**Kick-off: housed magnetic drum separator**

Grain stores, quarries and scrap yards lose crushers and conveyors to stray iron. They need a magnetic drum separator in its own housing, bolted into a gravity chute, that takes out iron while the feed keeps running. We expect to build 60 a year, as a mid-priced machine.

**Fits into**
- Chute flanges above and below are 812 mm square, with 24 M10 bolts at 129 mm pitch on a 774 mm square. The flange faces are 880 mm apart.
- The chute below is split down its middle: clean product to the left, iron to the right.
- The plant screws its own dust ducts or covers over our inspection openings, and does not run the machine without them.
- Supply is 460 V, three-phase, at most 1 kW.

**Must do**
- Pass 80 m³/h of grain or aggregate (up to 1,600 kg/m³), with lumps to 50 mm.
- Pick out loose steel from M6 nuts upward.
- Let the operator set the feed layer from 20 to 60 mm, and shift the point where iron is released by 15° each way, both from outside.
- Run with its inlet full, and survive a jam undamaged.
- Let the drum come out from one side, with both chutes left in place.

**Limits**
- Mass at most 340 kg with the drive, to suit existing platforms.
- Plan space 1,250 × 1,250 mm with the drive, loose leads aside.
- Damp, abrasive dust. No paint or rusting metal may touch the product.

**Our means**
We are a general fabrication and machine shop: we cut, form, weld, turn, mill, grind, paint and pickle. Foundries, forges, rubber moulders, platers and stockists of drives, bearings and magnets are within reach.

**Design reasoning**

## What the feed asks of the drum

The chute fixes the housing: 730 mm square outside, 880 mm high, with 41 mm flanges. In 3 mm sheet that leaves 724 mm inside.

At 35 rpm a 457 mm shell runs at 0.84 m/s. The feed is 584 mm wide, so 80 m³/h makes a layer of 80 / 3,600 / (0.584 × 0.84) = 45 mm.

Load cases:
- **Full inlet:** I allow 600 N on the shell. Its drag is 600 × 0.5 × 0.2285 m = 69 N m. With magnetic drag and bearings I allow 100 N m, to be tested.
- **Jam:** a torque limiter slips at 145 N m. On a 55.8 mm sprocket radius that is 2.6 kN of chain pull.
- **Weight:** the drum with its magnets is about 154 kg. With the feed, each end carries about 1.1 kN.

## Choices that shape the machine

| Question | Chosen | Alternative | Why it loses |
|---|---|---|---|
| Shell size | 457 mm | 600 mm | Leaves 62 mm each side, where 50 mm lumps bridge |
| Feed control | Slide on a screw | Hinged flap, 150 mm | 350 N at its middle puts 26 N m on a spindle that must be clamped |
| Drive | Chain from a foot-mounted worm unit | Hollow-shaft unit on the drum | Hangs 16 kg on the panel, and leaves no place for a separate limiter |
| Magnets | Ceramic blocks | Electromagnet | Drops its iron when power fails, and draws on the 1 kW |

The drum sits 20 mm right of centre, which gives the product side 154 mm of passage and the iron side 114 mm.

## Standing magnets, turning shell

Seven rows of four blocks stand on a folded back iron. They cover 218°, from just past the top, down the product side and under the drum. Block corners reach a radius of 221.7 mm inside a 225.5 mm bore: 3.8 mm clear. Product is thrown off to the left. Iron rides underneath, and three wipers push it out of the field over the right outlet.

The magnets hang on a fixed shaft, held outside by a split clamp. Their weight turns it with up to 74 N m. Two M10 screws at 45 N m give 22.5 kN each, and on the 25 mm journal 2 × 0.2 × 45 kN × 12.5 mm = 225 N m. To reset the arc, the operator so far holds the shaft with a bar through its cross hole, slackens the clamp and turns. A disc segment outside shows where the magnets stand.

Two dowels at each end set the heads true to the shell, because countersunk screws alone would not keep both bearings on one axis.

The heads are recessed 5 mm inside, from 120 to 450 mm across. Plain ones would bring the machine to 345.3 kg, 5 over the limit; the recess saves 2 × π/4 × (45² − 12²) × 0.5 × 7.85 g = 11.6 kg and leaves 334 kg. In a jam the chain pulls 43.5 mm outside the panel's bearing, and bends the stub shaft with 2.6 kN × 43.5 mm = 113 N m; the drum's weight works against it. If bending alone carried that into the 5 mm plate, its stress at the 120 mm land would be 6 × 113,000 / (π × 60 × 5²) = 144 MPa, and 304 yields at about 205. At the working 100 N m it is 99 MPa, reversed at each turn. That 304 stands this at the recess's sharp corner isn't shown: the notch has to be worked out, and the corner may need a radius. For a plate held at its rim, the stub tilts by 0.4 × 113,000 / (200,000 × 5³) = 0.0018 rad: 0.13 mm over the 70 mm to the panel's bearing, which the running clearances can spare.

## Metering without choking

A 35° slope and a loose lip lead the feed to the top of the drum. Opposite, a gate slides under a 45° slope on an M16 spindle. Thirty turns move it 60 mm, and its gap runs from 69 to 10 mm. It ends in 10 mm rubber, which folds back for an oversized lump. Shut, it clears the wipers by 3.6 mm.

## Getting the drum out

The drive wall has a 620 mm square opening for a 564 mm rim. A bolted panel closes it and carries the outer bearing. With the drive and the panel off, the rim lies on a saddle 3 mm below it. The gate is opened fully, and the feed lip draws back 75 mm and then clears the rim by 11 mm. Side seals unscrew, and two bars through the opening's lower corners carry the drum out.

## Pieces and processes

At 60 a year, press tools and castings do not pay. Laser, press brake, saw and ordinary machining do.

| Pieces | Material | Process | What it asks of the shape |
|---|---|---|---|
| Walls, channels, divider, feed lip, drive base | 304, 3 mm | Laser, fold | 3 mm inside radius, holes clear of bends |
| Slopes, side seals, divider blade | 304, 3 mm | Laser | Flat outlines |
| Deflectors | 304, 6 mm | Laser, one fold, tap | 9 mm radius |
| Shell | 304, 3 mm | Laser, roll, seam weld | Plain cylinder |
| Heads | 304, 10 mm | Laser, drill, mill | Bore, recess and dowel seats milled |
| End rings, panel and its frame | 304, 8 and 6 mm | Laser, drill, tap or ream | Jigs for hole patterns |
| Ribs, wipers, guides, keeper | 304 flat bar | Saw, drill | Stock sections |
| Shafts, spindle | 304 bar | Turn, mill, drill | Plain steps |
| Clamp | 304 bar | Saw, mill, tap | 1 mm gap at the split |
| Back iron, magnet supports | S235, 6 mm, painted | Laser; back iron folded | Flat facets for the blocks |
| Gate nut | Phosphor bronze | Saw, drill, tap | Plain block |
| Gate lip, seal liners | Natural rubber | Cut from sheet | Flat outlines |

Mild steel stays inside the closed drum, where it carries the flux. Stainless parts are passivated.

**Bought:** magnets, two UCFC205 and one UCF206 bearing units, a 0.75 kW 50:1 worm gear motor, limiter, sprocket, chain, starter with power monitor, plug, bushes, knob, sponge strip and fasteners.

## Order of assembly

1. Weld the housing and passivate it.
2. Weld the magnet carrier and bond on the blocks.
3. Weld rings and wipers to the shell, then tap and ream both rings in one jig.
4. Fit the drive head. Lower the magnets into the upright shell between plastic shims, and close it with the clamp head.
5. Fit spindle, gate and feed lip through the drive wall.
6. Carry the drum in, clamp the shaft, fit the indicator, and lock the lip.
7. Fit seals, gasket, panel, bearing, drive and guard. Turn by hand, then run with steel test pieces.

## Check against the brief

| Target | Verdict |
|---|---|
| Chute fit | Met: 812 mm flanges, 24 holes, 880 mm high |
| 80 m³/h | To be tested; needs a 45 mm layer, and the gate opens to 69 |
| 50 mm lumps | To be tested: one lump clears the open gate, 69 mm, or 63 over a wiper, but several may bridge, as in the 62 mm beside a 600 mm shell, so the gate must open wider unless the moving shell is shown to break the arch. At thin settings the rubber must fold back: to be tested |
| M6 nuts and larger | To be tested |
| Layer 20 to 60 mm | Met: 10 to 69 mm |
| Release point ±15° | **Missed** as a safe setting: the arc turns all round, but only the bar keeps it from swinging; see the hand worm below |
| Full inlet | To be tested: 100 N m allowed, worm unit rated 140 |
| Jam | Open: limiter 145 N m, over the worm unit's 140, must be set lower and then tested; monitor trips after 2 s above 120 |
| Drum out, chutes on | Met for room: 564 mm rim, 620 mm opening; the two bars aren't in the model yet, and have to be sized for 154 kg |
| 340 kg | Met as drawn: 334 kg; not shown with the hand worm below, which may bring it to 338 |
| 1,250 × 1,250 mm | Met: 1,060 × 1,040 mm |
| Supply, 1 kW | Met: 460 V, 0.75 kW at the motor's shaft, so under 1 kW drawn if the motor is over 75% efficient |
| Product contact | Met: 304 and rubber in the feed's path; the gate's nut and inner bush, under the slope, are bare bronze, which does not rust |
| Damp, abrasive dust | Not shown: bearings are double-sealed and the starter is IP65, but the 3 mm shell's wear is to be tested and the motor's enclosure specified. Grain dust can explode: the buyer must name the zone, and the drive and electrics must suit it |
| Mid price | Not costed |

Weak spots I accept, save where a change is named:
- The magnets (52 kg) and heads (27 kg) make up nearly a quarter of the mass, even with the heads recessed. I keep the magnets.
- The limiter slips 5 N m above the worm unit's rating, and the monitor is too slow to prevent it: the limiter must be set between 120 and 140 N m.
- The feed lip clears the wipers by 4.4 mm, and by about 3 mm under a full inlet. If the chute above backs up too, I estimate 1.8 to 3.3 mm.
- The gate meters the feed but cannot shut it off.
- If the clamp is slackened without the bar, the magnets swing to the bottom. The indicator can then strike a hand at the clamp, so a self-locking hand worm on the shaft must replace the bar; it may add up to 4 kg, which makes 338 kg, only 2 under the limit. Its seat on the shaft, its hold against the magnets' 74 N m and the bracket that takes this to the wall have to be worked out.
- The three ports bare the turning drum until the plant's covers are on.

The model that follows still has the bar. The release waits for the hand worm, the limiter's setting, the heads' notch, the gate's opening, the bars for the drum and the dust zone, and for the mass to be added up again.

design.py (build123d, millimetres) builds the pieces and their assembly, and ends with product, the parts list, where each made piece names the folder of its shop programs. Its other words: bodies: what moves as one, the first standing still; joins: how the copies of a body hold; joints: a tree, each at 0 in the pose drawn; holds_by: the pair that keeps a setting, or hand, or load; flexible: thin and springy; stops: copies that meet at the end of a range; couples: gears, screws, belts and cables; cables: drawn only; order: each copy with the way it comes from, and how far; show: about six seconds of the product at work; in_place: wound, tied or threaded where it sits; carries: the load of its use; yearly: how many are made in a year; spec: the ratings, loads, sizes and flows of such a product; aside: pushed off its place meanwhile. Part 1 of 2:

FILE: design.py
"""Housed magnetic drum separator. The drum's axis runs along y; product leaves on the left, iron on the right."""
from math import asin, cos, degrees, radians, sin, tan

from build123d import *

INCH = 25.4
ON_BASE, HANGING = (Align.CENTER, Align.CENTER, Align.MIN), (Align.CENTER, Align.CENTER, Align.MAX)

# Housing
WIDTH, HEIGHT, FLANGE = 730, 880, 41
T, BEND_R, PLATE, PLATE_BEND_R, RING_T, CORNER_GAP = 3, 3, 6, 9, 8, 0.4
OUTER, INNER = WIDTH / 2, WIDTH / 2 - T
FLANGE_HOLE, FLANGE_SLOT, FLANGE_PITCH = 11, 15, 129  # ISO 273 clearance for M10 chute bolts
AXIS_X, AXIS_Z = 20, 407
PORT_TILT, PORT_R, PORT = 30, 280, (386, 182)  # the three ports are open; the plant's covers or ducts are screwed on before it runs
PORT_SCREWS = (206, 204)
WINDOW_X, WINDOW_Z, WINDOW_CHAMFER = (12, 299), (47, 203), 54
WINDOW_SCREWS = (156, 180)
RIB_DEPTH, RIB_Z, RIB_X, RIB_ANGLE, RIB_RUN = 25, 304, (-100, 110), 34, 722
CHANNEL, CHANNEL_Z = (130, 41), (197, 683)
TALL_CHANNEL = (302, 57)
CLEAR = {5: 5.5, 6: 6.6, 8: 9, 10: 11}  # clearance holes
PITCH = {5: 0.8, 6: 1, 8: 1.25, 10: 1.5, 16: 2}
WASHER_T, WELD_PLAY = 1.6, 0.3

# Drum
SHELL_R, HEAD_R, HEAD_T, HEAD_Y = 228.5, 282, 10, 327
SHELL_Y = HEAD_Y - HEAD_T
HEAD_SCREW_R, HEAD_SCREWS, HEAD_PHASE, COUNTERSINK = 268, 12, 5, 13.5
HEAD_RECESS = (450, 120, 5)  # in the inner face, to save mass: outside, inside and depth; the bearing's flange seats within it
HEAD_PIN, HEAD_PIN_R = (6, 14), 250  # two dowels in each end ring set its head on the drum's axis
PIN_SEAT, PIN_SLOT = (HEAD_PIN[0] + 0.03, 7), 8  # width and depth of a head's blind hole and slot, and the slot's length
WIPER, WIPERS = (12, 6, 574), 3
PASSAGE_R = HEAD_R + 6  # what is welded into the housing keeps outside this, so that the drum can pass

# Inlet
SLOPE_Z, SLOPE_ANGLE, DEFLECTOR_ANGLE, SKIRT_Y = 876, 45, 43, 292
SKIRT_BACK = SKIRT_Y + PLATE
DEFLECTOR_Y = INNER - PLATE * sin(radians(DEFLECTOR_ANGLE))
SKIRT_Z = SLOPE_Z - (DEFLECTOR_Y - SKIRT_Y) * tan(radians(DEFLECTOR_ANGLE))
SKIRT_ENDS = ((618, 156), (770, 66))  # height at the side wall, and angle at the drum: left, right
GATE_SLOPE = 154
FEED_SLOPE, FEED_ANGLE = 325, 35
SLIDE_WIDTH = 2 * (SKIRT_Y - 1)  # of feed lip and gate, which slide between the skirts
LIP_TIP, LIP_FLANGE, LIP_TRAVEL = 394, 25, 75  # down the feed slope; it clears the wipers by 4, and is drawn back to pass the drum's rim
NUT_BAR, BAR_PITCH = (25, 2 * SKIRT_Y, RING_T), 200
KEEPER, KEEPER_AT, KEEPER_GAP = (50, 2 * SKIRT_Y, 12), 285, 0.5
LIP_SCREW_Y = 270  # tightened to 3 N m; beside the keeper's weld, and within reach of the drive wall's opening
SEAL_ENDS, SEAL_SPAN, SEAL_CHAMFERS, SEAL_R, LINER_R = (-180, 204), (190, 346), (66, 98), 236, SHELL_R + 2
SEAL_SCREW_R, SEAL_SCREW_STEP = 309, 25

# Slide gate, measured down the gate slope and below its face. It stands open, 69 from the shell, and shuts to 10
GATE_TAIL, GATE_LENGTH, GATE_DROP, GATE_TRAVEL = 16, 240, 4, 60
GATE_LIP, GATE_LAP, GATE_SCREWS = (80, 10), 30, (130, 5)  # the rubber's width and thickness; the screws' pitch and count
STRIP, GUIDE, GUIDE_AT = (25, 4), (140, 25, PLATE), 150
ROD_AT, ROD_DROP, ROD_D, ROD_PLAY, ROD_COLLAR, ROD_RELIEF = 140, 100, 16, 0.05, (25, 5), (13, 4)  # M16, 30 turns from open to shut
ROD_GROOVE = (12, 1.35)  # for DIN 6799 12
GATE_NUT, NUT_PLAY, CHEEK_GAP, CHEEK_WIDTHS = (25, 56, 25), (0.3, 2), 36, (100, 50)
BOSS, BUSH = (30, 30, 90), (18, 17, 24, 1)  # bush: outside, length, flange and its thickness
KNOB, KNOB_HUB, KNOB_BORE, KNOB_PIN, LOCK_AT = (80, 50), 25, 28, (4, 12), 65  # DIN 6336; the pin's d and its place in the hub
KNOB_AT = -BOSS[2] - 2 * BUSH[3] - 0.3
ROD_STOP = ROD_COLLAR[1] + GATE_NUT[2] + GATE_TRAVEL
ROD_ENDS = (KNOB_AT - KNOB_BORE + 2, ROD_STOP + 6)

# Divider
DIVIDER_HALF, DIVIDER_PEAK = 38, 88
BLADE_WIDTH, BLADE_LENGTH, BLADE_SCREW, BLADE_TRAVEL = 60, 580, 27, 20
SADDLE_R, SADDLE_HALF, SADDLE_Z = HEAD_R + 3, 110, (130, 150)

# Fixed shaft, clamp and indicator
JOURNAL_D, SHAFT_D, SHAFT_END, FLATS, FLATS_LENGTH = 25, 40, -432, 17, 15  # journals h7; flats for a 17 mm spanner
BAR_HOLE, BAR_Y, LEAD_IN = 13, -403, 3  # a tommy bar 12 x 450 of tempered 42CrMo4 holds and turns the magnets' 74 N m with 170 N
CIRCLIP_GROOVE = (23.9, 1.3)  # for DIN 471 25
CLAMP, CLAMP_GAP, CLAMP_PITCH, COUNTERBORE = (70, 25, 28), 1, 48, (17, 11)
# The clamp screws are A4-80, tightened to 45 N m: 2 x 22.5 kN on the 25 journal hold 225 N m at a friction of 0.2
INDICATOR_R, INDICATOR_ARC, INDICATOR_SLOTS, INDICATOR_SLOT = 66, 220, 12, (60, 4, 9)  # slot: radius, width, degrees
INDICATOR_Y = SHAFT_END + FLATS_LENGTH - T
ARC_CENTRE = 208  # the middle of the magnet arc, from +x toward +z

# Magnets
BLOCK, BLOCKS, ROWS, ROW_ANGLE = (25, 100, 150), 4, 7, 32  # ceramic, poles alternating from row to row
IRON_R = 191  # the blocks' corners clear the shell by 3.8
SUPPORT_Y, SUPPORT_HUB = (-240, 0, 240), 40

# Four-bolt ball bearing units to their standard sizes
UCFC205 = dict(bore=25, side=115, bolts=63.6, flange=7, body=21, height=29.8, ring=(34, 34.1), pilot=(70, 6))  # its pilot centres it
UCF206 = dict(bore=30, side=108, bolts=83, flange=14, body=31, height=40.2, ring=(40, 38.1))
PILOT_D = UCFC205["pilot"][0]  # H8 in the heads
RACE = 8
SHOULDER_Y, SHAFT_TIP = (-SHELL_Y + 8, SHELL_Y - UCFC205["height"]), SHELL_Y + 3

# Drive base
BASE, BASE_Y = (1060, 172, 86), 417
NOTCH, NOTCH_X, NOTCH_Y = (5, 16), (366, 484), 66
GUSSET_X, GUSSET_HEIGHT = (-356, 322), 160  # the left one, under the chain's pull, is backed by the side wall
MOTOR_PLATE_LENGTH, EARTH_AT = 200, (-495, 480)
HAND_HOLE, HAND_HOLE_Z = (180, 54), 41  # to hold the foot screws' heads

# Drive panel, chain drive and guard
OPENING, OPENING_R, PANEL_HOLE = 620, 130, 38  # its lower corners pass two bars that carry the drum by its rims
OPENING_Z = AXIS_Z - SADDLE_R + OPENING / 2
GASKET, FRAME = (8, 12), 22  # the panel seats on its frame, and squeezes the sponge inside it by a third
PANEL_PITCH, PANEL_PIN = 160, (6, 20)
WELD_NUT, WELD_COLLAR, WELD_HOLE = (17, 8), (12.4, 1.15), 12.5  # DIN 929 M10: across flats and height, its centring collar, and the hole for that
PANEL_Y = OUTER + RING_T
PANEL_FACE = PANEL_Y + PLATE
STUB_D, STUB_FLANGE, STUB_SPIGOT, STUB_END = 30, (110, 12), (PILOT_D - 0.03, 3), 460
KEY, KEY_DEPTH, KEY_Y = (8, 7, 32), 4, 442  # DIN 6885 A
CHAIN_PITCH, ROLLER_D, CHAIN_INSIDE, TEETH, CHAIN_SPAN = 5 / 8 * INCH, 10.2, 9.5, 22, 18  # ANSI 50, 58 links
CHAIN_Y, CHAIN_R, CENTRES = 438, CHAIN_PITCH / 2 / sin(radians(180 / TEETH)), CHAIN_SPAN * CHAIN_PITCH
GEARBOX, GEARBOX_FEET, FOOT_T, WORM_CENTRES, OUTPUT_D, OUTPUT_REACH = (144, 104, 72), (100, 85), 8, 63, 25, 109.5  # size 063 worm unit
GEARBOX_Y = 528
MOTOR_Z = BASE[2] + GEARBOX[2]
CHAIN_ANGLE = 180 - degrees(asin((AXIS_Z - MOTOR_Z) / CENTRES))  # below +x
MOTOR_X = AXIS_X + CENTRES * cos(radians(CHAIN_ANGLE))
TERMINAL_BOX, GLAND_Y = (-200, 0, WORM_CENTRES + 95), 72
STARTER, STARTER_AT, STARTER_SCREWS = (120, 200, 110), (-190, 700), (80, 224)  # on the product wall, in reach from the ports
STARTER_NUT, NUT_FLANGE = 7, (18.5, 0.8)  # flanged weld nut ISO 21670 M6, projection welded inside the wall: its height, and its flange
STARTER_GLANDS, PLUG_AT = [(-85, -70, 20), (-85, -70, 48)], (-250, 690, 32)  # to the motor, and from the plug
TAKE_UP, SLACKEN = 20, 4  # the gear motor's travel in its slots, and how much of that is toward the drum
SLOTS_X = MOTOR_X + SLACKEN - TAKE_UP / 2
LUG, JACK_Z, JACK_GAP, JACK_LENGTH = (8, 30, 30), 15, 14, 50
GUARD_T, GUARD_X, GUARD_Z, GUARD_Y, GUARD_TAB, GUARD_SCREW_Z = 2, (-215, 115), (90, 490), 466, 26, (280, 450)
GUARD_FLOOR, FLOOR_SCREWS = (394, 70, T), [(GUARD_X[0] - 20, 436), (GUARD_X[1] + 20, 436)]
GUARD_SCREWS = [(x, z) for x in (GUARD_X[0] - 15, GUARD_X[1] + 15) for z in GUARD_SCREW_Z]  # all inside the gasket


def polar(radius, angle):
    return radius * cos(radians(angle)), radius * sin(radians(angle))


def slope_place(side, angle):
    """A slope's top edge, at the left (-1) or right (1) wall; x runs down the slope."""
    return Pos(side * (INNER - T * sin(radians(angle))), 0, SLOPE_Z) * Rot(0, 0, 90 + 90 * side) * Rot(0, angle, 0)


def facing_front(y, x=AXIS_X, z=AXIS_Z):
    """On an axis parallel to the drum's: z points to the clamp side, y up."""
    return Pos(x, y, z) * Rot(90, 0, 0)


def facing_back(y, x=AXIS_X, z=AXIS_Z):
    """On an axis parallel to the drum's: z points to the drive side, y down."""
    return Pos(x, y, z) * Rot(-90, 0, 0)


def square(pitch):
    return GridLocations(pitch, pitch, 2, 2).local_locations


def ring_of(radius, count, start=0):
    return PolarLocations(radius, count, start).local_locations


def row_of(x):
    """The three screws of a nut bar."""
    return [Pos(x, y) for y in (-BAR_PITCH, 0, BAR_PITCH)]


def panel_holes():
    """On the middle line of the panel's frame: the screws, and the two pins."""
    out = GASKET[0] + FRAME / 2
    side = [Pos(OPENING / 2 + out, k * PANEL_PITCH) for k in (-1, 0, 1)]
    corner = Pos(OPENING / 2 - OPENING_R, OPENING / 2 - OPENING_R) * Pos(polar(OPENING_R + out, 45))
    return [turn * place for turn in ring_of(0, 4) for place in (*side, corner)], [turn * side[1] * Pos(0, PANEL_PITCH / 2) for turn in ring_of(0, 2)]


ON_GATE_SLOPE, ON_FEED_SLOPE = slope_place(-1, SLOPE_ANGLE), slope_place(1, FEED_ANGLE)
AT_GATE = ON_GATE_SLOPE * Pos(GATE_TAIL, 0, -GATE_DROP)
AT_ROD = ON_GATE_SLOPE * Pos(ROD_AT, 0, -ROD_DROP) * Rot(0, 90, 0)
ON_DIVIDER = Pos(0, 0, DIVIDER_PEAK) * Rot(0, 0, 180) * Rot(0, 45, 0)
PANEL_SCREWS, PANEL_PINS = panel_holes()
SEAL_SCREWS = [polar(SEAL_SCREW_R, 90 + PORT_TILT + k * SEAL_SCREW_STEP) for k in (-1, 0, 1)]
ROW_ANGLES = [(k - (ROWS - 1) / 2) * ROW_ANGLE for k in range(ROWS)]


def folded(points, t=T, r=BEND_R):
    """Section of a folded sheet: one face runs through the points, and the metal lies to its left."""
    with BuildSketch() as section:
        with BuildLine():
            face = Polyline(*points)
            offset(face, amount=t, side=Side.LEFT, kind=Kind.INTERSECTION)
        make_face()
        for point in points[1:-1]:
            corners = section.vertices().sort_by_distance((*point, 0))[:2]
            before, after = (Vector(points[points.index(point) + k]) - Vector(point) for k in (-1, 1))
            inside, outside = corners if before.cross(after).Z > 0 else corners[::-1]
            fillet(inside, r)
            fillet(section.vertices().sort_by_distance(outside)[0], r + t)
    return section.sketch


# ---- Housing

def wall(width, flange_length):
    """Outer face on y = 0, flanges folded out toward -y."""
    with BuildPart() as part:
        with BuildSketch(Plane.YZ):
            add(folded([(-FLANGE, 0), (T, 0), (T, HEIGHT), (-FLANGE, HEIGHT)]))
        extrude(amount=width / 2, both=True)
        with Locations(*[(0, -(FLANGE + BEND_R) / 2, z) for z in (T / 2, HEIGHT - T / 2)]):
            Box(flange_length, FLANGE - BEND_R, T)
        with BuildSketch():
            with Locations((0, OUTER - 3 * FLANGE_PITCH)):
                with GridLocations(FLANGE_PITCH, 0, 5, 1):
                    SlotOverall(FLANGE_SLOT, FLANGE_HOLE, rotation=90)
                with GridLocations(6 * FLANGE_PITCH, 0, 2, 1):  # in the corners, which only the long flanges reach
                    Circle(FLANGE_HOLE / 2)
        extrude(amount=HEIGHT, mode=Mode.SUBTRACT)
    return part.part


def make_clamp_wall():
    with BuildSketch() as window:
        (x0, x1), (z0, z1) = WINDOW_X, WINDOW_Z
        Polygon((x0 + WINDOW_CHAMFER, z0), (x1, z0), (x1, z1), (x0, z1), (x0, z0 + WINDOW_CHAMFER), align=None)
        fillet(window.vertices(), 14)
        mirror(about=Plane.YZ)
    with BuildPart() as part:
        add(wall(WIDTH, WIDTH + 2 * BEND_R))
        with BuildSketch(Plane.XZ):
            add(window.sketch)
            with Locations((0, sum(WINDOW_Z) / 2)), GridLocations(*WINDOW_SCREWS, 5, 2):
                Circle(3)  # M6 for a cover
            with Locations((AXIS_X, AXIS_Z)):
                Circle(JOURNAL_D / 2 + 0.5)
                with Locations(Rot(0, 0, PORT_TILT) * Pos(0, PORT_R)):
                    RectangleRounded(*PORT, 8)
                    with GridLocations(*PORT_SCREWS, 3, 2):
                        Circle(3)  # M6 for a cover
        extrude(amount=-T, mode=Mode.SUBTRACT)
    return part.part


def opening(margin):
    """The drive wall's opening, grown by a margin."""
    with BuildSketch() as outline:
        RectangleRounded(OPENING + 2 * margin, OPENING + 2 * margin, OPENING_R + margin)
    return outline.sketch


def make_drive_wall():
    with BuildPart() as part:
        add(wall(WIDTH, WIDTH + 2 * BEND_R))
        with BuildSketch(Plane.XZ):
            with Locations((0, OPENING_Z)):
                add(opening(0))
        extrude(amount=-T, mode=Mode.SUBTRACT)
    return part.part


def make_iron_wall():
    return wall(2 * INNER, WIDTH + 2 * FLANGE)


def make_product_wall():  # the rod's boss passes it at a slant
    rise = tan(radians(SLOPE_ANGLE))
    boss_z = AT_ROD.position.Z + (AT_ROD.position.X + OUTER - T / 2) * rise
    with BuildPart() as part:
        add(make_iron_wall())
        with BuildSketch(Plane.XZ):
            with Locations((0, boss_z)):
                Rectangle(BOSS[1] + WELD_PLAY, BOSS[0] / cos(radians(SLOPE_ANGLE)) + T * rise + WELD_PLAY)
            with Locations((-STARTER_AT[0], STARTER_AT[1])), GridLocations(*STARTER_SCREWS, 2, 2):
                Circle(CLEAR[6] / 2)
        extrude(amount=-T, mode=Mode.SUBTRACT)
    return part.part


def channel(height, depth):
    with BuildPart() as part:
        with BuildSketch(Plane.XZ):
            add(folded([(0, -height / 2), (depth, -height / 2), (depth, height / 2), (0, height / 2)]))
        extrude(amount=OUTER, both=True)
    return part.part


def make_channel():
    return channel(*CHANNEL)


def make_tall_channel():
    return channel(*TALL_CHANNEL)


def rib(length, start=0, end=0):
    """Flat bar along x; the length is on its middle line, and the ends are mitred."""
    a, b = (PLATE / 2 * tan(radians(mitre)) for mitre in (start, end))
    with BuildPart() as part:
        with BuildSketch():
            Polygon((-a, -PLATE / 2), (length - b, -PLATE / 2), (length + b, PLATE / 2), (a, PLATE / 2), align=None)
        extrude(amount=RIB_DEPTH)
    return part.part


LEVEL_RIB, DIAGONAL_RIB = (WIDTH, 0, 0), (RIB_RUN / cos(radians(RIB_ANGLE)), 0, 0)
SHORT_RIB, LONG_RIB = (((OUTER + x) * tan(radians(RIB_ANGLE)), 0, -RIB_ANGLE) for x in RIB_X)


def make_level_rib():
    return rib(*LEVEL_RIB)


def make_diagonal_rib():
    return rib(*DIAGONAL_RIB)


def make_short_rib():
    return rib(*SHORT_RIB)


def make_long_rib():
    return rib(*LONG_RIB)


def make_rear_deflector():
    """Slopes in from the wall, and drops as a skirt round the drum's rim."""
    (left_z, left_angle), (right_z, right_angle) = SKIRT_ENDS
    left, right = (Vector(AXIS_X, AXIS_Z) + polar(PASSAGE_R, angle) for angle in (left_angle, right_angle))
    with BuildPart() as part:
        with BuildSketch(Plane.YZ):
            add(folded([(DEFLECTOR_Y, SLOPE_Z), (SKIRT_Y, SKIRT_Z), (SKIRT_Y, AXIS_Z)], PLATE, PLATE_BEND_R))
        extrude(amount=INNER, both=True)
        with BuildSketch(Plane.XZ):
            Polygon((-INNER, 0), (INNER, 0), (INNER, right_z), right, left, (-INNER, left_z), align=None)
            with Locations((AXIS_X, AXIS_Z)):
                Circle(PASSAGE_R)
                with Locations(*SEAL_SCREWS):
                    Circle(2.5)  # M5
        extrude(amount=-OUTER, mode=Mode.SUBTRACT)
    return part.part


def make_front_deflector():
    return mirror(make_rear_deflector(), Plane.XZ)


def slope(length, angle):
    """Fits between the deflectors."""
    drop = SLOPE_Z - T * cos(radians(angle)) - SKIRT_Z
    top, knee = SKIRT_Y + drop / tan(radians(DEFLECTOR_ANGLE)), drop / sin(radians(angle))
    with BuildPart() as part:
        with BuildSketch():
            Polygon((0, -top), (knee, -SKIRT_Y), (length, -SKIRT_Y), (length, SKIRT_Y), (knee, SKIRT_Y), (0, top), align=None)
        extrude(amount=-T)
    return part.part


def make_gate_slope():
    return slope(GATE_SLOPE, SLOPE_ANGLE)


def make_feed_slope():
    return slope(FEED_SLOPE, FEED_ANGLE)


def make_feed_lip():
    """Laps under the feed slope, and leads the feed on to the shell. Its flange lies against the keeper."""
    tail = KEEPER_AT - KEEPER[0] / 2 - T - 1.4
    with BuildPart() as part:
        with BuildSketch(Plane.XZ):
            add(folded([(LIP_TIP, 0), (tail, 0), (tail, -LIP_FLANGE)]))
        extrude(amount=SLIDE_WIDTH / 2, both=True)
    return part.part


def tapped_bar(size, places):
    with BuildPart() as part:
        Box(*size, align=HANGING)
        with Locations(*places):
            Hole(3)  # M6
    return part.part


def make_lip_keeper():  # spans the skirts; the feed lip slides between it and the slope
    return tapped_bar(KEEPER, [Pos(0, -LIP_SCREW_Y)])


def make_nut_bar():  # welded under the divider
    return tapped_bar(NUT_BAR, row_of(0))


def seal_outline():
    (left, right), (bottom, top), (a, b) = SEAL_ENDS, SEAL_SPAN, SEAL_CHAMFERS
    with BuildSketch() as outline:
        Polygon((left, bottom), (right, bottom), (right, top - b), (right - b, top), (left + a, top), (left, top - a), align=None)
    return outline.sketch


def make_side_seal():
    """Carries the skirt on, down inside the drum's rim; it passes through the upper port."""
    with BuildPart() as part:
        with BuildSketch():
            add(seal_outline())
            Circle(SEAL_R, mode=Mode.SUBTRACT)
            with Locations(Rot(0, 0, -PORT_TILT)), Locations(*SEAL_SCREWS):
                Circle(CLEAR[5] / 2, mode=Mode.SUBTRACT)
        extrude(amount=T)
    return part.part


def make_seal_liner():
    """Rubber on the seal: it fills the skirt's cut-out flush, and runs close to the shell."""
    with BuildPart() as part:
        with BuildSketch():
            add(seal_outline())
            Circle(PASSAGE_R - 0.5, mode=Mode.INTERSECT)
            Circle(LINER_R, mode=Mode.SUBTRACT)
        extrude(amount=PLATE)
    return part.part


def make_divider():
    shoulder = DIVIDER_PEAK - DIVIDER_HALF
    with BuildPart() as part:
        with BuildSketch(Plane.XZ):
            add(folded([(DIVIDER_HALF, 0), (DIVIDER_HALF, shoulder), (0, DIVIDER_PEAK), (-DIVIDER_HALF, shoulder), (-DIVIDER_HALF, 0)]))
        extrude(amount=INNER, both=True)
        with Locations(ON_DIVIDER), Locations(*row_of(BLADE_SCREW)):
            Hole(CLEAR[6] / 2, T)
    return part.part


def make_divider_blade():  # slides up past the ridge to move the split
    with BuildPart() as part:
        with BuildSketch():
            with Locations((BLADE_WIDTH / 2, 0)):
                RectangleRounded(BLADE_WIDTH, BLADE_LENGTH, 3)
            with Locations(*row_of(BLADE_SCREW + BLADE_TRAVEL / 2)):
                SlotOverall(BLADE_TRAVEL + 6, CLEAR[6], mode=Mode.SUBTRACT)
        extrude(amount=T)
    return part.part

def make_saddle():
    """Stands on the divider, and takes the drum's rim while the drive bearing is off."""
    shoulder, (low, high) = DIVIDER_PEAK - DIVIDER_HALF, SADDLE_Z
    left, right = AXIS_X - SADDLE_HALF, AXIS_X + SADDLE_HALF
    with BuildPart() as part:
        with BuildSketch(Plane.XZ):
            Polygon((-DIVIDER_HALF, shoulder), (0, DIVIDER_PEAK), (DIVIDER_HALF, shoulder), (right, low), (right, high), (left, high), (left, low), align=None)
            with Locations((AXIS_X, AXIS_Z)):
                Circle(SADDLE_R, mode=Mode.SUBTRACT)
        extrude(amount=RING_T / 2, both=True)
    return part.part



def gate_row(x):
    return [Pos(x, 0) * place for place in GridLocations(0, GATE_SCREWS[0], 1, GATE_SCREWS[1]).local_locations]


def gate_plate(length, t, holes_at, d):
    """As wide as the gate; it hangs under z = 0, and runs down the slope from x = 0."""
    with BuildPart() as part:
        Box(length, SLIDE_WIDTH, t, align=(Align.MIN, Align.CENTER, Align.MAX))
        with Locations(*gate_row(holes_at)):
            Hole(d / 2)
    return part.part


def make_gate():
    return gate_plate(GATE_LENGTH, PLATE, GATE_LENGTH - GATE_LAP / 2, 6)  # M6


def make_gate_lip():  # folds back to pass a lump up to 50 larger than the gap
    return gate_plate(*GATE_LIP, GATE_LAP / 2, 7.5)

def make_gate_strip():  # clamps the rubber
    return gate_plate(*STRIP, STRIP[0] / 2, CLEAR[6])


def make_gate_guide():  # welded to a skirt, under the gate's edge
    with BuildPart() as part:
        Box(*GUIDE, align=HANGING)
    return part.part


def make_gate_cheek():
    """Two hang under the gate. The nut floats in their windows, and so finds the rod's line."""
    (top, bottom), reach = CHEEK_WIDTHS, ROD_DROP - GATE_DROP - PLATE
    with BuildPart() as part:
        with BuildSketch():
            Polygon((-bottom / 2, -bottom / 2), (bottom / 2, -bottom / 2), (top / 2, reach), (-top / 2, reach), align=None)
            Rectangle(GATE_NUT[2] + NUT_PLAY[0], GATE_NUT[0] + NUT_PLAY[1], mode=Mode.SUBTRACT)
        extrude(amount=PLATE / 2, both=True)
    return part.part


def make_gate_nut():
    with BuildPart() as part:
        Box(*GATE_NUT)
        Hole(ROD_D / 2)  # M16
    return part.part


def make_gate_rod():
    """A spindle: the collar's thrust face is at z = 0, between the journal and the thread."""
    (knob_end, tip), (collar_d, collar) = ROD_ENDS, ROD_COLLAR
    with BuildPart() as part:
        Cylinder((ROD_D - ROD_PLAY) / 2, -knob_end, align=HANGING)
        Cylinder(collar_d / 2, collar, align=ON_BASE)
        Cylinder(ROD_D / 2, tip, align=ON_BASE)  # M16
        ends = part.edges().filter_by(GeomType.CIRCLE).sort_by(Axis.Z)
        chamfer([ends[0], ends[-1]], 1.2)
        for z, groove in ((collar, ROD_RELIEF), (ROD_STOP, ROD_GROOVE)):
            with Locations((0, 0, z)):
                add(tube(ROD_D, *groove), mode=Mode.SUBTRACT)
        with Locations(Plane.XZ * Pos(0, KNOB_AT - KNOB_PIN[1])):
            Hole(KNOB_PIN[0] / 2)
    return part.part


def make_rod_boss():
    """Carries the rod through the wall, in two bushes; its inner end is at z = 0."""
    with BuildPart() as part:
        Box(*BOSS, align=HANGING)
        Hole(BUSH[0] / 2)
        with Locations(Pos(BOSS[0] / 2, 0, -LOCK_AT) * Rot(0, 90, 0)):
            Hole(3, BOSS[0] / 2)  # M6
    return part.part


# ---- Drum

def tube(outside, inside, length):
    with BuildPart() as part:
        with BuildSketch():
            Circle(outside / 2)
            Circle(inside / 2, mode=Mode.SUBTRACT)
        extrude(amount=length)
    return part.part


def make_shell():
    return tube(2 * SHELL_R, 2 * (SHELL_R - T), 2 * SHELL_Y)


def make_end_ring():
    with BuildPart() as part:
        add(tube(2 * HEAD_R, 2 * SHELL_R + WELD_PLAY, RING_T))
        with PolarLocations(HEAD_SCREW_R, HEAD_SCREWS):
            Hole(3)  # M6
        with PolarLocations(HEAD_PIN_R, 2):
            Hole(HEAD_PIN[0] / 2)
    return part.part


def make_wiper():
    with BuildPart() as part:
        Box(WIPER[1], WIPER[0], WIPER[2])
    return part.part


def head(bolt_hole):
    """The outer face is on z = 0. The bore centres the bearing; a hole and a slot in the inner face take the end ring's dowels."""
    with BuildPart() as part:
        Cylinder(HEAD_R, HEAD_T, align=HANGING)
        Hole(PILOT_D / 2)
        with Locations(*square(UCFC205["bolts"])):
            Hole(bolt_hole / 2)
        with PolarLocations(HEAD_SCREW_R, HEAD_SCREWS):
            CounterSinkHole(CLEAR[6] / 2, COUNTERSINK / 2, counter_sink_angle=90)
        with Locations((0, 0, -HEAD_T)):
            add(tube(*HEAD_RECESS), mode=Mode.SUBTRACT)
        with BuildSketch(Plane.XY.offset(-HEAD_T)):
            with Locations((HEAD_PIN_R, 0)):
                Circle(PIN_SEAT[0] / 2)
            with Locations((-HEAD_PIN_R, 0)):
                SlotOverall(PIN_SLOT, PIN_SEAT[0])
        extrude(amount=PIN_SEAT[1], mode=Mode.SUBTRACT)
    return part.part


def make_clamp_head():
    return head(10)  # M10


def make_drive_head():
    return head(CLEAR[10])


def make_stub_shaft():
    """Its flange lies on the drive head at z = 0, and its spigot shares the head's bore with the inner bearing."""
    with BuildPart() as part:
        Cylinder(STUB_SPIGOT[0] / 2, STUB_SPIGOT[1], align=HANGING)
        Cylinder(STUB_FLANGE[0] / 2, STUB_FLANGE[1], align=ON_BASE)
        Cylinder(STUB_D / 2, STUB_END - HEAD_Y, align=ON_BASE)
        chamfer(part.edges().sort_by(Axis.Z)[0], 0.5)
        chamfer(part.edges().sort_by(Axis.Z)[-1], 1)
        with Locations(*square(UCFC205["bolts"])):
            Hole(5)  # M10
        with Locations(key_place(STUB_D, KEY_Y - HEAD_Y)):
            add(make_key(), mode=Mode.SUBTRACT)
    return part.part


# ---- Magnet system

def make_fixed_shaft():
    """z runs along the product's y, x toward the middle of the magnets."""
    with BuildPart() as part:
        with Locations((0, 0, SHAFT_END)):
            Cylinder(JOURNAL_D / 2, SHAFT_TIP - SHAFT_END, align=ON_BASE)
        chamfer(part.edges().sort_by(Axis.Z)[0], 1)
        chamfer(part.edges().sort_by(Axis.Z)[-1], LEAD_IN)
        with Locations((0, 0, SHOULDER_Y[0])):
            Cylinder(SHAFT_D / 2, SHOULDER_Y[1] - SHOULDER_Y[0], align=ON_BASE)
        with Locations((0, 0, SHAFT_END)), GridLocations(0, FLATS + 10, 1, 2):
            Box(JOURNAL_D, 10, FLATS_LENGTH, align=ON_BASE, mode=Mode.SUBTRACT)
        with Locations((0, 0, INDICATOR_Y - CIRCLIP_GROOVE[1])):
            add(tube(JOURNAL_D, *CIRCLIP_GROOVE), mode=Mode.SUBTRACT)
        with Locations(Plane.XZ * Pos(0, BAR_Y)):
            Hole(BAR_HOLE / 2)
    return part.part


def iron_corners(apothem):
    """The corners of the facets that carry the rows, counterclockwise."""
    return [polar(apothem / cos(radians(ROW_ANGLE / 2)), (k - ROWS / 2) * ROW_ANGLE) for k in range(ROWS + 1)]


def make_back_iron():
    with BuildPart() as part:
        with BuildSketch():
            add(folded(iron_corners(IRON_R), PLATE, PLATE_BEND_R))
        extrude(amount=BLOCKS * BLOCK[2] / 2, both=True)
    return part.part


def make_magnet_support():
    corners = iron_corners(IRON_R - PLATE)
    with BuildPart() as part:
        with BuildSketch() as outline:
            Polygon(*corners, (-SUPPORT_HUB, 0), align=None)
            fillet(outline.vertices(), PLATE_BEND_R + 1)
            Circle((SHAFT_D + WELD_PLAY) / 2, mode=Mode.SUBTRACT)
        extrude(amount=PLATE / 2, both=True)
    return part.part


def make_indicator():
    """A segment that shows from outside where the magnets stand."""
    radius, width, span = INDICATOR_SLOT
    step = INDICATOR_ARC / INDICATOR_SLOTS - 1
    with BuildPart() as part:
        with BuildSketch():
            Circle(INDICATOR_R)
            split(bisect_by=Plane.YZ.offset(polar(INDICATOR_R, INDICATOR_ARC / 2)[0]))
            with PolarLocations(0, INDICATOR_SLOTS, -step * (INDICATOR_SLOTS - 1) / 2, step * INDICATOR_SLOTS):
                SlotArc(Edge.make_circle(radius, start_angle=-span / 2, end_angle=span / 2), width, mode=Mode.SUBTRACT)
        extrude(amount=T)
        with BuildSketch():
            Circle(JOURNAL_D / 2 + 0.1)
            Rectangle(2 * JOURNAL_D, FLATS + 0.2, mode=Mode.INTERSECT)
        extrude(amount=T, mode=Mode.SUBTRACT)
    return part.part


def clamp_half():
    """The shaft's axis is the y axis; the half stands above it, clear of the split."""
    with BuildPart() as part:
        with Locations((0, 0, CLAMP_GAP / 2)):
            Box(*CLAMP, align=ON_BASE)
        with Locations(Plane.XZ):
            Hole(JOURNAL_D / 2)
    return part.part


def make_clamp_base():
    with BuildPart() as part:
        add(clamp_half())
        with GridLocations(CLAMP_PITCH, 0, 2, 1):
            Hole(5)  # M10
    return part.part


def make_clamp_cap():
    with BuildPart() as part:
        add(clamp_half())
        with Locations((0, 0, CLAMP_GAP / 2 + CLAMP[2])), GridLocations(CLAMP_PITCH, 0, 2, 1):
            CounterBoreHole(CLEAR[10] / 2, COUNTERBORE[0] / 2, COUNTERBORE[1])
    return part.part


# ---- Drive side

def make_panel_ring():  # the frame round the opening; its holes are blind against the wall
    with BuildPart() as part:
        with BuildSketch():
            add(opening(GASKET[0] + FRAME))
            add(opening(GASKET[0]), mode=Mode.SUBTRACT)
        extrude(amount=RING_T)
        with Locations(*PANEL_SCREWS):
            Hole(3)  # M6
        with Locations(*PANEL_PINS):
            Hole(PANEL_PIN[0] / 2)
    return part.part


def make_drive_panel():
    with BuildPart() as part:
        with BuildSketch():
            add(opening(GASKET[0] + FRAME))
        extrude(amount=PLATE)
        with Locations(*PANEL_SCREWS):
            Hole(CLEAR[6] / 2)
        with Locations(*PANEL_PINS):
            Hole(PANEL_PIN[0] / 2 + 0.15)
        with Locations((AXIS_X, OPENING_Z - AXIS_Z)):
            Hole(PANEL_HOLE / 2)
            with GridLocations(UCF206["bolts"], UCF206["bolts"], 2, 2):
                Hole(WELD_HOLE / 2)
        with Locations(*[(x, OPENING_Z - z) for x, z in GUARD_SCREWS]):
            Hole(3)  # M6
    return part.part


def flap(length, depth, t, ears):
    """A side folded down along y from a top that lies under z = 0 and ends at x = 0. Its ears close the corners."""
    with BuildPart() as part:
        with BuildSketch(Plane.XZ):
            add(folded([(0, -depth), (0, 0), (-4 * t, 0)], t, t))
        extrude(amount=length / 2, both=True)
        with Locations((-t / 2, 0, -2 * t)):
            Box(t, length + 2 * ears, depth - 2 * t, align=HANGING)
    return part.part


def foot_slots():
    """For the gear motor's feet, about the middle line of the drive base."""
    with BuildSketch() as slots:
        with Locations((SLOTS_X, GEARBOX_Y - BASE_Y - BASE[1] / 2)), GridLocations(*GEARBOX_FEET, 2, 2):
            SlotCenterToCenter(TAKE_UP, CLEAR[8])
    return slots.sketch


def make_drive_base():
    """A tray with its top on z = 0."""
    length, width, height = BASE
    flat = (length - 2 * (T + BEND_R), width - 2 * (T + BEND_R))
    with BuildPart() as part:
        Box(*flat, T, align=HANGING)
        with PolarLocations(length / 2, 2):
            add(flap(flat[1], height, T, BEND_R - CORNER_GAP))
        with PolarLocations(width / 2, 2, 90):
            add(flap(flat[0], height, T, BEND_R + T))
        with BuildSketch(Plane.XZ):
            with Locations(*[(side * x, -height) for x in NOTCH_X for side in (-1, 1)]):
                SlotOverall(2 * NOTCH[1], NOTCH[0], rotation=90)
        extrude(amount=width, both=True, mode=Mode.SUBTRACT)
        with BuildSketch(Plane.YZ):
            with Locations((-NOTCH_Y, -height), (NOTCH_Y, -height)):
                SlotOverall(2 * NOTCH[1], NOTCH[0], rotation=90)
        extrude(amount=length, both=True, mode=Mode.SUBTRACT)
        with BuildSketch(Plane.XZ):
            with Locations((SLOTS_X, HAND_HOLE_Z - height)):
                RectangleRounded(*HAND_HOLE, 15)
        extrude(amount=-width, mode=Mode.SUBTRACT)
        with BuildSketch():
            add(foot_slots())
            with Locations(*[(x, y - BASE_Y - width / 2) for x, y in FLOOR_SCREWS]):
                Circle(3)  # M6
            with Locations((EARTH_AT[0], EARTH_AT[1] - BASE_Y - width / 2)):
                Circle(CLEAR[6] / 2)
        extrude(amount=-T, mode=Mode.SUBTRACT)
    return part.part


def make_motor_plate():  # under the base's top, it spreads the chain's pull to the folded sides
    with BuildPart() as part:
        with BuildSketch():
            with Locations((SLOTS_X, 0)):
                Rectangle(MOTOR_PLATE_LENGTH, BASE[1] - 2 * (T + BEND_R))
            add(foot_slots(), mode=Mode.SUBTRACT)
        extrude(amount=-RING_T)
    return part.part


def make_gusset():
    reach, relief = BASE_Y - OUTER, 2 * BEND_R
    with BuildPart() as part:
        with BuildSketch():
            Polygon((relief, T), (reach, T), (reach, BASE[2] - relief), (10, GUSSET_HEIGHT), (0, GUSSET_HEIGHT), (0, T + relief), align=None)
        extrude(amount=PLATE / 2, both=True)
    return part.part


def make_jack_lug():
    with BuildPart() as part:
        Box(*LUG, align=ON_BASE)
        with Locations(Plane.YZ * Pos(0, JACK_Z)):
            Hole(4)  # M8
    return part.part


def make_chain_guard():  # a hood that drops over the chain
    (left, right), (bottom, top), t = GUARD_X, GUARD_Z, GUARD_T
    with BuildPart() as part:
        with BuildSketch(Plane.XY.offset(bottom)):
            add(folded([(right + GUARD_TAB, PANEL_FACE + t), (right, PANEL_FACE + t), (right, GUARD_Y), (left, GUARD_Y),
                        (left, PANEL_FACE + t), (left - GUARD_TAB, PANEL_FACE + t)], t, t))
        extrude(amount=top - bottom - 2 * t)
        with Locations(Plane(((left + right) / 2, GUARD_Y, top), x_dir=(0, 0, 1), z_dir=(0, 1, 0))):
            add(flap(right - left - 4 * t, GUARD_Y - PANEL_FACE - 7, t, t - CORNER_GAP))
        with BuildSketch(Plane.XZ):
            with Locations((SLOTS_X, bottom)):
                SlotCenterToCenter(2 * (MOTOR_Z - bottom), OUTPUT_D + TAKE_UP + 6, rotation=90)
            with Locations(*GUARD_SCREWS):
                Circle(CLEAR[6] / 2)
        extrude(amount=-GUARD_Y, mode=Mode.SUBTRACT)
    return part.part


def make_guard_floor():  # closes the guard from below, and unscrews to bare the outlet flange's bolts
    with BuildPart() as part:
        with Locations((sum(GUARD_X) / 2, PANEL_FACE + GUARD_FLOOR[1] / 2 - T)):
            Box(*GUARD_FLOOR, align=ON_BASE)
        with Locations(*FLOOR_SCREWS):
            Hole(CLEAR[6] / 2)
    return part.part


# ---- Bought parts

def make_magnet():
    with BuildPart() as part:
        Box(*BLOCK)
    return part.part


def bearing_housing(unit):
    with BuildPart() as part:
        with BuildSketch():
            if "pilot" in unit:
                Circle(unit["side"] / 2)
            else:
                RectangleRounded(unit["side"], unit["side"], 12)
        extrude(amount=unit["flange"])
        Cylinder(unit["bolts"] / 2 - 1, unit["body"], align=ON_BASE)
        if "pilot" in unit:
            Cylinder(unit["pilot"][0] / 2, unit["pilot"][1], align=HANGING)
        Hole(unit["ring"][0] / 2 + 0.05)
        with Locations((0, 0, unit["body"] / 2)):
            Cylinder(unit["ring"][0] / 2 + 4.05, RACE + 0.1, mode=Mode.SUBTRACT)
        with Locations(*square(unit["bolts"])):
            Hole(6)
    return part.part


def set_screw_place(unit):
    return Pos(unit["bore"] / 2 + 6, 0, unit["height"] - 4.5) * Rot(0, 90, 0)


def bearing_ring(unit):
    with BuildPart() as part:
        with Locations((0, 0, unit["height"] - unit["ring"][1])):
            add(tube(unit["ring"][0], unit["bore"], unit["ring"][1]))
        with Locations((0, 0, (unit["body"] - RACE) / 2)):
            add(tube(unit["ring"][0] + 8, unit["bore"], RACE))
        chamfer(part.edges().filter_by(GeomType.CIRCLE).group_by(SortBy.RADIUS)[0], 1)
        with Locations(set_screw_place(unit)):
            Hole(3, 8)
    return part.part


def key_place(shaft_d, z):
    return Pos(shaft_d / 2 - KEY_DEPTH, 0, z) * Rot(0, 90, 0)


def make_key():
    with BuildPart() as part:
        with BuildSketch():
            SlotOverall(KEY[2], KEY[0])
        extrude(amount=KEY[1])
    return part.part


def hub_screw_place(shaft_d):
    return Pos(shaft_d / 2 - KEY_DEPTH + KEY[1] + 8, 0, KEY_Y + 10 - CHAIN_Y) * Rot(0, 90, 0)


def sprocket(bore, phase, *hubs):
    """Hubs are (diameter, from, to); the teeth lie about z = 0, turned by the phase from the keyway."""
    with BuildPart() as part:
        with BuildSketch():
            Circle(CHAIN_R + 4)
            with PolarLocations(CHAIN_R, TEETH, 90 + phase):
                Circle(ROLLER_D / 2, mode=Mode.SUBTRACT)
                Polygon((-2, -4.6), (8, -9), (8, 9), (-2, 4.6), align=None, mode=Mode.SUBTRACT)
        extrude(amount=CHAIN_INSIDE / 2 - 0.4, both=True)
        for d, start, end in hubs:
            with Locations((0, 0, start)):
                Cylinder(d / 2, end - start, align=ON_BASE)
        Hole(bore / 2)
        with Locations((bore / 2, 0)):
            Box(6.6, KEY[0], 100, mode=Mode.SUBTRACT)
        with Locations(hub_screw_place(bore)):
            Cylinder(4, 8, align=HANGING, mode=Mode.SUBTRACT)
            Cylinder(4, 50, align=ON_BASE, mode=Mode.SUBTRACT)
    return part.part


def make_chain():
    """The drum's sprocket lies at the origin, the motor's on +x."""
    wrap = [polar(CHAIN_R, 90 + k * 360 / TEETH) for k in range(TEETH // 2 + 1)]
    strand = [(k * CHAIN_PITCH, side * CHAIN_R) for k in range(1, CHAIN_SPAN) for side in (-1, 1)]
    with BuildPart() as part:
        with BuildSketch(Plane.XY.offset(CHAIN_INSIDE / 2)):
            with Locations((CENTRES / 2, 0)):
                SlotCenterToCenter(CENTRES, 2 * CHAIN_R + 15)
                SlotCenterToCenter(CENTRES, 2 * CHAIN_R - 15, mode=Mode.SUBTRACT)
        extrude(amount=4)
        mirror(about=Plane.XY)
        with Locations(*wrap, *strand, *[(CENTRES - x, y) for x, y in wrap]):
            Cylinder(ROLLER_D / 2, CHAIN_INSIDE)
    return part.part


def make_gear_motor():
    """Worm unit and motor, about the output shaft's axis, y."""
    length, width, foot = GEARBOX
    with BuildPart() as part:
        with BuildSketch(Plane.XZ):
            with Locations((0, 15)):
                RectangleRounded(length, 2 * (foot + 15), 6)
        extrude(amount=width / 2, both=True)
        with Locations(Pos(-length / 2, 0, WORM_CENTRES) * Rot(0, -90, 0)):
            Cylinder(36, 15, align=ON_BASE)
            with Locations((0, 0, 15)):
                Cylinder(60, 25, align=ON_BASE)
            with Locations((0, 0, 40)):
                Cylinder(78, 225, align=ON_BASE)
        fillet(part.edges().sort_by(Axis.X)[0], 15)
        with Locations(TERMINAL_BOX):
            Box(95, 95, 50)
            Cylinder(12, GLAND_Y, rotation=(-90, 0, 0), align=ON_BASE)
            Cylinder(8, GLAND_Y, rotation=(0, -90, 0), align=ON_BASE)
        with Locations(Plane.XZ):
            Hole(OUTPUT_D / 2 + 0.05)
        with Locations((0, 0, -foot)), GridLocations(*GEARBOX_FEET, 2, 2):
            Hole(4.25, FOOT_T)
        with Locations((0, 0, FOOT_T - foot)), GridLocations(length, width, 2, 2):
            Box(68, 44, 30, align=ON_BASE, mode=Mode.SUBTRACT)
    return part.part


def make_output_shaft():
    with BuildPart() as part:
        with Locations((0, 0, GEARBOX_Y - OUTPUT_REACH - CHAIN_Y)):
            Cylinder(OUTPUT_D / 2, OUTPUT_REACH + GEARBOX[1] / 2, align=ON_BASE)
        with Locations(key_place(OUTPUT_D, KEY_Y - CHAIN_Y)):
            add(make_key(), mode=Mode.SUBTRACT)
    return part.part


def make_starter():
    """Its back is on z = 0, and y is up."""
    width, height, depth = STARTER
    with BuildPart() as part:
        Box(width, height, depth, align=ON_BASE)
        fillet(part.edges().filter_by(Axis.Z), 8)
        Box(width - 16, STARTER_SCREWS[1] + 20, 5, align=ON_BASE)
        with GridLocations(*STARTER_SCREWS, 2, 2):
            Hole(CLEAR[6] / 2)
        with Locations((0, 45, depth)):
            Cylinder(14, 8, align=ON_BASE)
        with Locations((0, -35, depth)):
            Cylinder(14, 18, align=ON_BASE)
            with Locations((0, 0, 18)):
                Cylinder(20, 12, align=ON_BASE)
        with Locations(*STARTER_GLANDS):
            Cylinder(12, 30, rotation=(0, 90, 0), align=ON_BASE)
    return part.part


def make_plug():
    """The cable enters at the origin, along x."""
    with BuildPart() as part:
        with BuildSketch():
            Polygon((0, 0), (0, 13), (25, 13), (45, PLUG_AT[2]), (105, PLUG_AT[2]), (105, 25), (142, 25), (142, 0), align=None)
        revolve(axis=Axis.X)
    return part.part

def make_starter_nut():
    with BuildPart() as part:
        add(nut(6, STARTER_NUT))
        Cylinder(NUT_FLANGE[0] / 2, NUT_FLANGE[1], align=ON_BASE)
        Hole(3)
    return part.part


def make_weld_nut():
    with BuildPart() as part:
        with BuildSketch():
            RegularPolygon(WELD_NUT[0] / 2, 6, major_radius=False)
        extrude(amount=WELD_NUT[1])
        Cylinder(WELD_COLLAR[0] / 2, WELD_COLLAR[1], align=HANGING)
        Hole(5)
    return part.part


def make_knob():
    """The hub's face is on z = 0."""
    d, height = KNOB
    with BuildPart() as part:
        with BuildSketch(Plane.XY.offset(-height)) as star:
            Circle(d / 2)
            with PolarLocations(d / 2 + 4, 7):
                Circle(12, mode=Mode.SUBTRACT)
            fillet(star.vertices(), 4)
        extrude(amount=20)
        Cylinder(KNOB_HUB / 2, height, align=HANGING)
        Hole(ROD_D / 2, KNOB_BORE)
        with Locations(Plane.XZ * Pos(0, -KNOB_PIN[1])):
            Hole(KNOB_PIN[0] / 2)
    return part.part


def make_bush():
    outside, length, flange, t = BUSH
    with BuildPart() as part:
        Cylinder(flange / 2, t, align=ON_BASE)
        Cylinder(outside / 2, length - t, align=HANGING)
        Hole(ROD_D / 2)
    return part.part


def make_gasket():
    """At its free height; wall and panel press into it."""
    with BuildPart() as part:
        with BuildSketch():
            add(opening(GASKET[0]))
            add(opening(0), mode=Mode.SUBTRACT)
        extrude(amount=GASKET[1] / 2, both=True)
    return part.part

def make_circlip():
    with BuildPart() as part:
        with BuildSketch():
            with Locations((-0.6, 0)):
                Circle(14.4)
            with Locations((14, 0)):
                RectangleRounded(5, 11, 2)
                Rectangle(10, 2, mode=Mode.SUBTRACT)
                with GridLocations(0, 6.4, 1, 2):
                    Circle(1, mode=Mode.SUBTRACT)
            Circle(CIRCLIP_GROOVE[0] / 2, mode=Mode.SUBTRACT)
        extrude(amount=1.2)
    return part.part


def dowel(d, length):
    with BuildPart() as part:
        Cylinder(d / 2, length, align=ON_BASE)
        chamfer(part.edges().filter_by(GeomType.CIRCLE), d / 10)
    return part.part


def make_earth_lug():
    with BuildPart() as part:
        add(tube(11, 6.4, 1))
        with Locations((0, 9)):
            Box(5, 10, 1, align=ON_BASE)
        with Locations((0, 16, 2.5)):
            Cylinder(2.5, 10, rotation=(90, 0, 0))
    return part.part


HEX = {5: (8, 3.5), 6: (10, 4), 8: (13, 5.3), 10: (16, 6.4)}  # across flats, head height


def hex_bolt(d, length):
    with BuildPart() as part:
        with BuildSketch():
            RegularPolygon(HEX[d][0] / 2, 6, major_radius=False)
        extrude(amount=HEX[d][1])
        Cylinder(d / 2, length, align=HANGING)
    return part.part


def nut(d, height, nylon=0):
    with BuildPart() as part:
        with BuildSketch():
            RegularPolygon(HEX[d][0] / 2, 6, major_radius=False)
        extrude(amount=height)
        Cylinder(0.45 * HEX[d][0], height + nylon, align=ON_BASE)
        Hole(d / 2)
    return part.part


def socket_screw(d, length, head_d=0, head_height=0, countersunk=False):
    with BuildPart() as part:
        Cylinder(d / 2, length, align=HANGING)
        if countersunk:
            Cone(d / 2, head_d / 2, (head_d - d) / 2, align=HANGING)
        elif head_d:
            Cylinder(head_d / 2, head_height, align=ON_BASE)
        with BuildSketch(Plane.XY.offset(head_height)):
            RegularPolygon(d * (0.4 if head_d else 0.25), 6, major_radius=False)
        extrude(amount=-0.4 * d, mode=Mode.SUBTRACT)
    return part.part


def e_clip(groove, throat, outside, t):
    with BuildPart() as part:
        add(tube(outside, groove, t))
        with Locations((outside / 2, 0)):
            Box(outside, throat, 3 * t, mode=Mode.SUBTRACT)
    return part.part


if __name__ == "__main__":
    FLIP, ALONG_X = Rot(180, 0, 0), Rot(0, 90, 0)
    ON_WASHER = Pos(0, 0, WASHER_T)
    ON_WALL = facing_front(-OUTER, 0, RIB_Z)
    AT_CLAMP = Pos(AXIS_X, -OUTER - CLAMP[1] / 2, AXIS_Z)
    AT_MAGNETS = facing_back(0) * Rot(0, 0, -ARC_CENTRE)
    AT_DRUM = facing_back(0) * Rot(0, 0, -HEAD_PHASE)
    CLAMP_HEAD, DRIVE_HEAD = AT_DRUM * FLIP * Pos(0, 0, HEAD_Y), AT_DRUM * Pos(0, 0, HEAD_Y)
    DRUM_BEARINGS = [CLAMP_HEAD, DRIVE_HEAD * Pos(0, 0, -HEAD_T) * FLIP]
    PANEL_BEARING = facing_back(PANEL_FACE)
    ON_DRIVE_WALL = facing_back(OUTER, 0, OPENING_Z)
    DRUM_WHEEL, MOTOR_WHEEL = AT_DRUM * Pos(0, 0, CHAIN_Y), facing_back(CHAIN_Y, MOTOR_X, MOTOR_Z) * Rot(0, 0, CHAIN_ANGLE)
    AT_MOTOR = Pos(MOTOR_X, GEARBOX_Y, MOTOR_Z)
    AT_LUG = Pos(MOTOR_X + GEARBOX[0] / 2 + JACK_GAP + LUG[0] / 2, GEARBOX_Y, BASE[2])
    AT_STARTER = Plane((-OUTER, *STARTER_AT), x_dir=(0, -1, 0), z_dir=(-1, 0, 0)).location
    AT_GATE_LIP = AT_GATE * Pos(GATE_LENGTH - GATE_LAP, 0, -PLATE)
    AT_STRIP = AT_GATE_LIP * Pos((GATE_LAP - STRIP[0]) / 2, 0, -GATE_LIP[1])
    AT_NUT = AT_ROD * Pos(0, 0, ROD_COLLAR[1] + GATE_NUT[2] / 2)
    AT_BOSS = AT_ROD * Pos(0, 0, -BUSH[3])
    UNDER_LIP = ON_FEED_SLOPE * Pos(KEEPER_AT, 0, -2 * T)
    seal_seats = [Pos(AXIS_X + x, side * (SKIRT_BACK + T), AXIS_Z + z) * Rot(-side * 90, 0, 0) for side in (-1, 1) for x, z in SEAL_SCREWS]
    blade_seats = [ON_DIVIDER * Pos(0, 0, T) * place for place in row_of(BLADE_SCREW)]
    feet = [AT_MOTOR * Pos(0, 0, -GEARBOX[2]) * place for place in GridLocations(*GEARBOX_FEET, 2, 2).local_locations]
    foot_seats = [foot * FLIP * Pos(0, 0, T + RING_T) for foot in feet]
    starter_seats = [AT_STARTER * place for place in GridLocations(*STARTER_SCREWS, 2, 2).local_locations]
    AT_EARTH = Pos(*EARTH_AT, BASE[2])

    side_channel, side_seal, liner, gusset = make_channel(), make_side_seal(), make_seal_liner(), make_gusset()
    guide, cheek, bush, panel_pin, head_pin = make_gate_guide(), make_gate_cheek(), make_bush(), dowel(*PANEL_PIN), dowel(*HEAD_PIN)
    end_ring, wiper, support, magnet, key = make_end_ring(), make_wiper(), make_magnet_support(), make_magnet(), make_key()
    drum_bearing, drum_bearing_ring = bearing_housing(UCFC205), bearing_ring(UCFC205)
    m5, m6, m6_panel, m6_long, m6_gate = hex_bolt(5, 10), hex_bolt(6, 8), hex_bolt(6, 12), hex_bolt(6, 16), hex_bolt(6, 20)
    m8_foot, m10, m10_long = hex_bolt(8, 35), hex_bolt(10, 16), hex_bolt(10, 30)
    washer5, washer6, washer8 = tube(10, 5.3, 1), tube(12, 6.4, WASHER_T), tube(16, 8.4, WASHER_T)
    nut8, lock_nut8, weld_nut, starter_nut = nut(8, 6.8), nut(8, 6.8, 2.4), make_weld_nut(), make_starter_nut()
    head_screw, clamp_screw = socket_screw(6, 16, 13.4, countersunk=True), socket_screw(10, 35, 16, 10)
    ring_screw, hub_screw = socket_screw(6, 6), socket_screw(8, 8)

    assembly = Compound(children=[
        Pos(0, -OUTER) * make_clamp_wall(),  # Clamp wall-1
        Rot(0, 0, 90) * Pos(0, -OUTER) * make_iron_wall(),  # Iron wall-1
        Rot(0, 0, 180) * Pos(0, -OUTER) * make_drive_wall(),  # Drive wall-1
        Rot(0, 0, -90) * Pos(0, -OUTER) * make_product_wall(),  # Product wall-1
        *[Pos(OUTER, 0, z) * side_channel for z in CHANNEL_Z],  # Channel
        Rot(0, 0, 180) * Pos(OUTER, 0, AXIS_Z) * make_tall_channel(),  # Tall channel-1
        ON_WALL * Pos(-OUTER, -PLATE / 2) * make_level_rib(),  # Level rib-1
        ON_WALL * Pos(-OUTER, 0) * Rot(0, 0, RIB_ANGLE) * Pos(0, PLATE / 2) * make_diagonal_rib(),  # Diagonal rib-1
        ON_WALL * Pos(RIB_X[0], 0) * Rot(0, 0, 90) * make_short_rib(),  # Short rib-1
        ON_WALL * Pos(RIB_X[1], 0) * Rot(0, 0, 90) * make_long_rib(),  # Long rib-1
        Pos() * make_front_deflector(),  # Front deflector-1
        Pos() * make_rear_deflector(),  # Rear deflector-1
        ON_GATE_SLOPE * make_gate_slope(),  # Gate slope-1
        ON_FEED_SLOPE * make_feed_slope(),  # Feed slope-1
        ON_FEED_SLOPE * Pos(0, 0, -T) * make_feed_lip(),  # Feed lip-1
        UNDER_LIP * Pos(0, 0, -KEEPER_GAP) * make_lip_keeper(),  # Lip keeper-1
        UNDER_LIP * Pos(0, -LIP_SCREW_Y, -16) * FLIP * m6_long,  # Lip screw-1
        *[facing_front(y) * Rot(0, 0, PORT_TILT) * side_seal for y in (-SKIRT_BACK, SKIRT_BACK + T)],  # Side seal
        *[facing_front(y) * Rot(0, 0, PORT_TILT) * liner for y in (-SKIRT_Y, SKIRT_BACK)],  # Seal liner
        *[seat * washer5 for seat in seal_seats],  # Seal washer
        *[seat * Pos(0, 0, 1) * m5 for seat in seal_seats],  # Seal screw
        Pos() * make_divider(),  # Divider-1
        Pos(0, SHELL_Y + 1) * make_saddle(),  # Saddle-1
        ON_DIVIDER * Pos(BLADE_SCREW, 0, -T) * make_nut_bar(),  # Nut bar-1
        ON_DIVIDER * make_divider_blade(),  # Divider blade-1
        *[seat * washer6 for seat in blade_seats],  # Blade washer
        *[seat * ON_WASHER * m6_long for seat in blade_seats],  # Blade screw
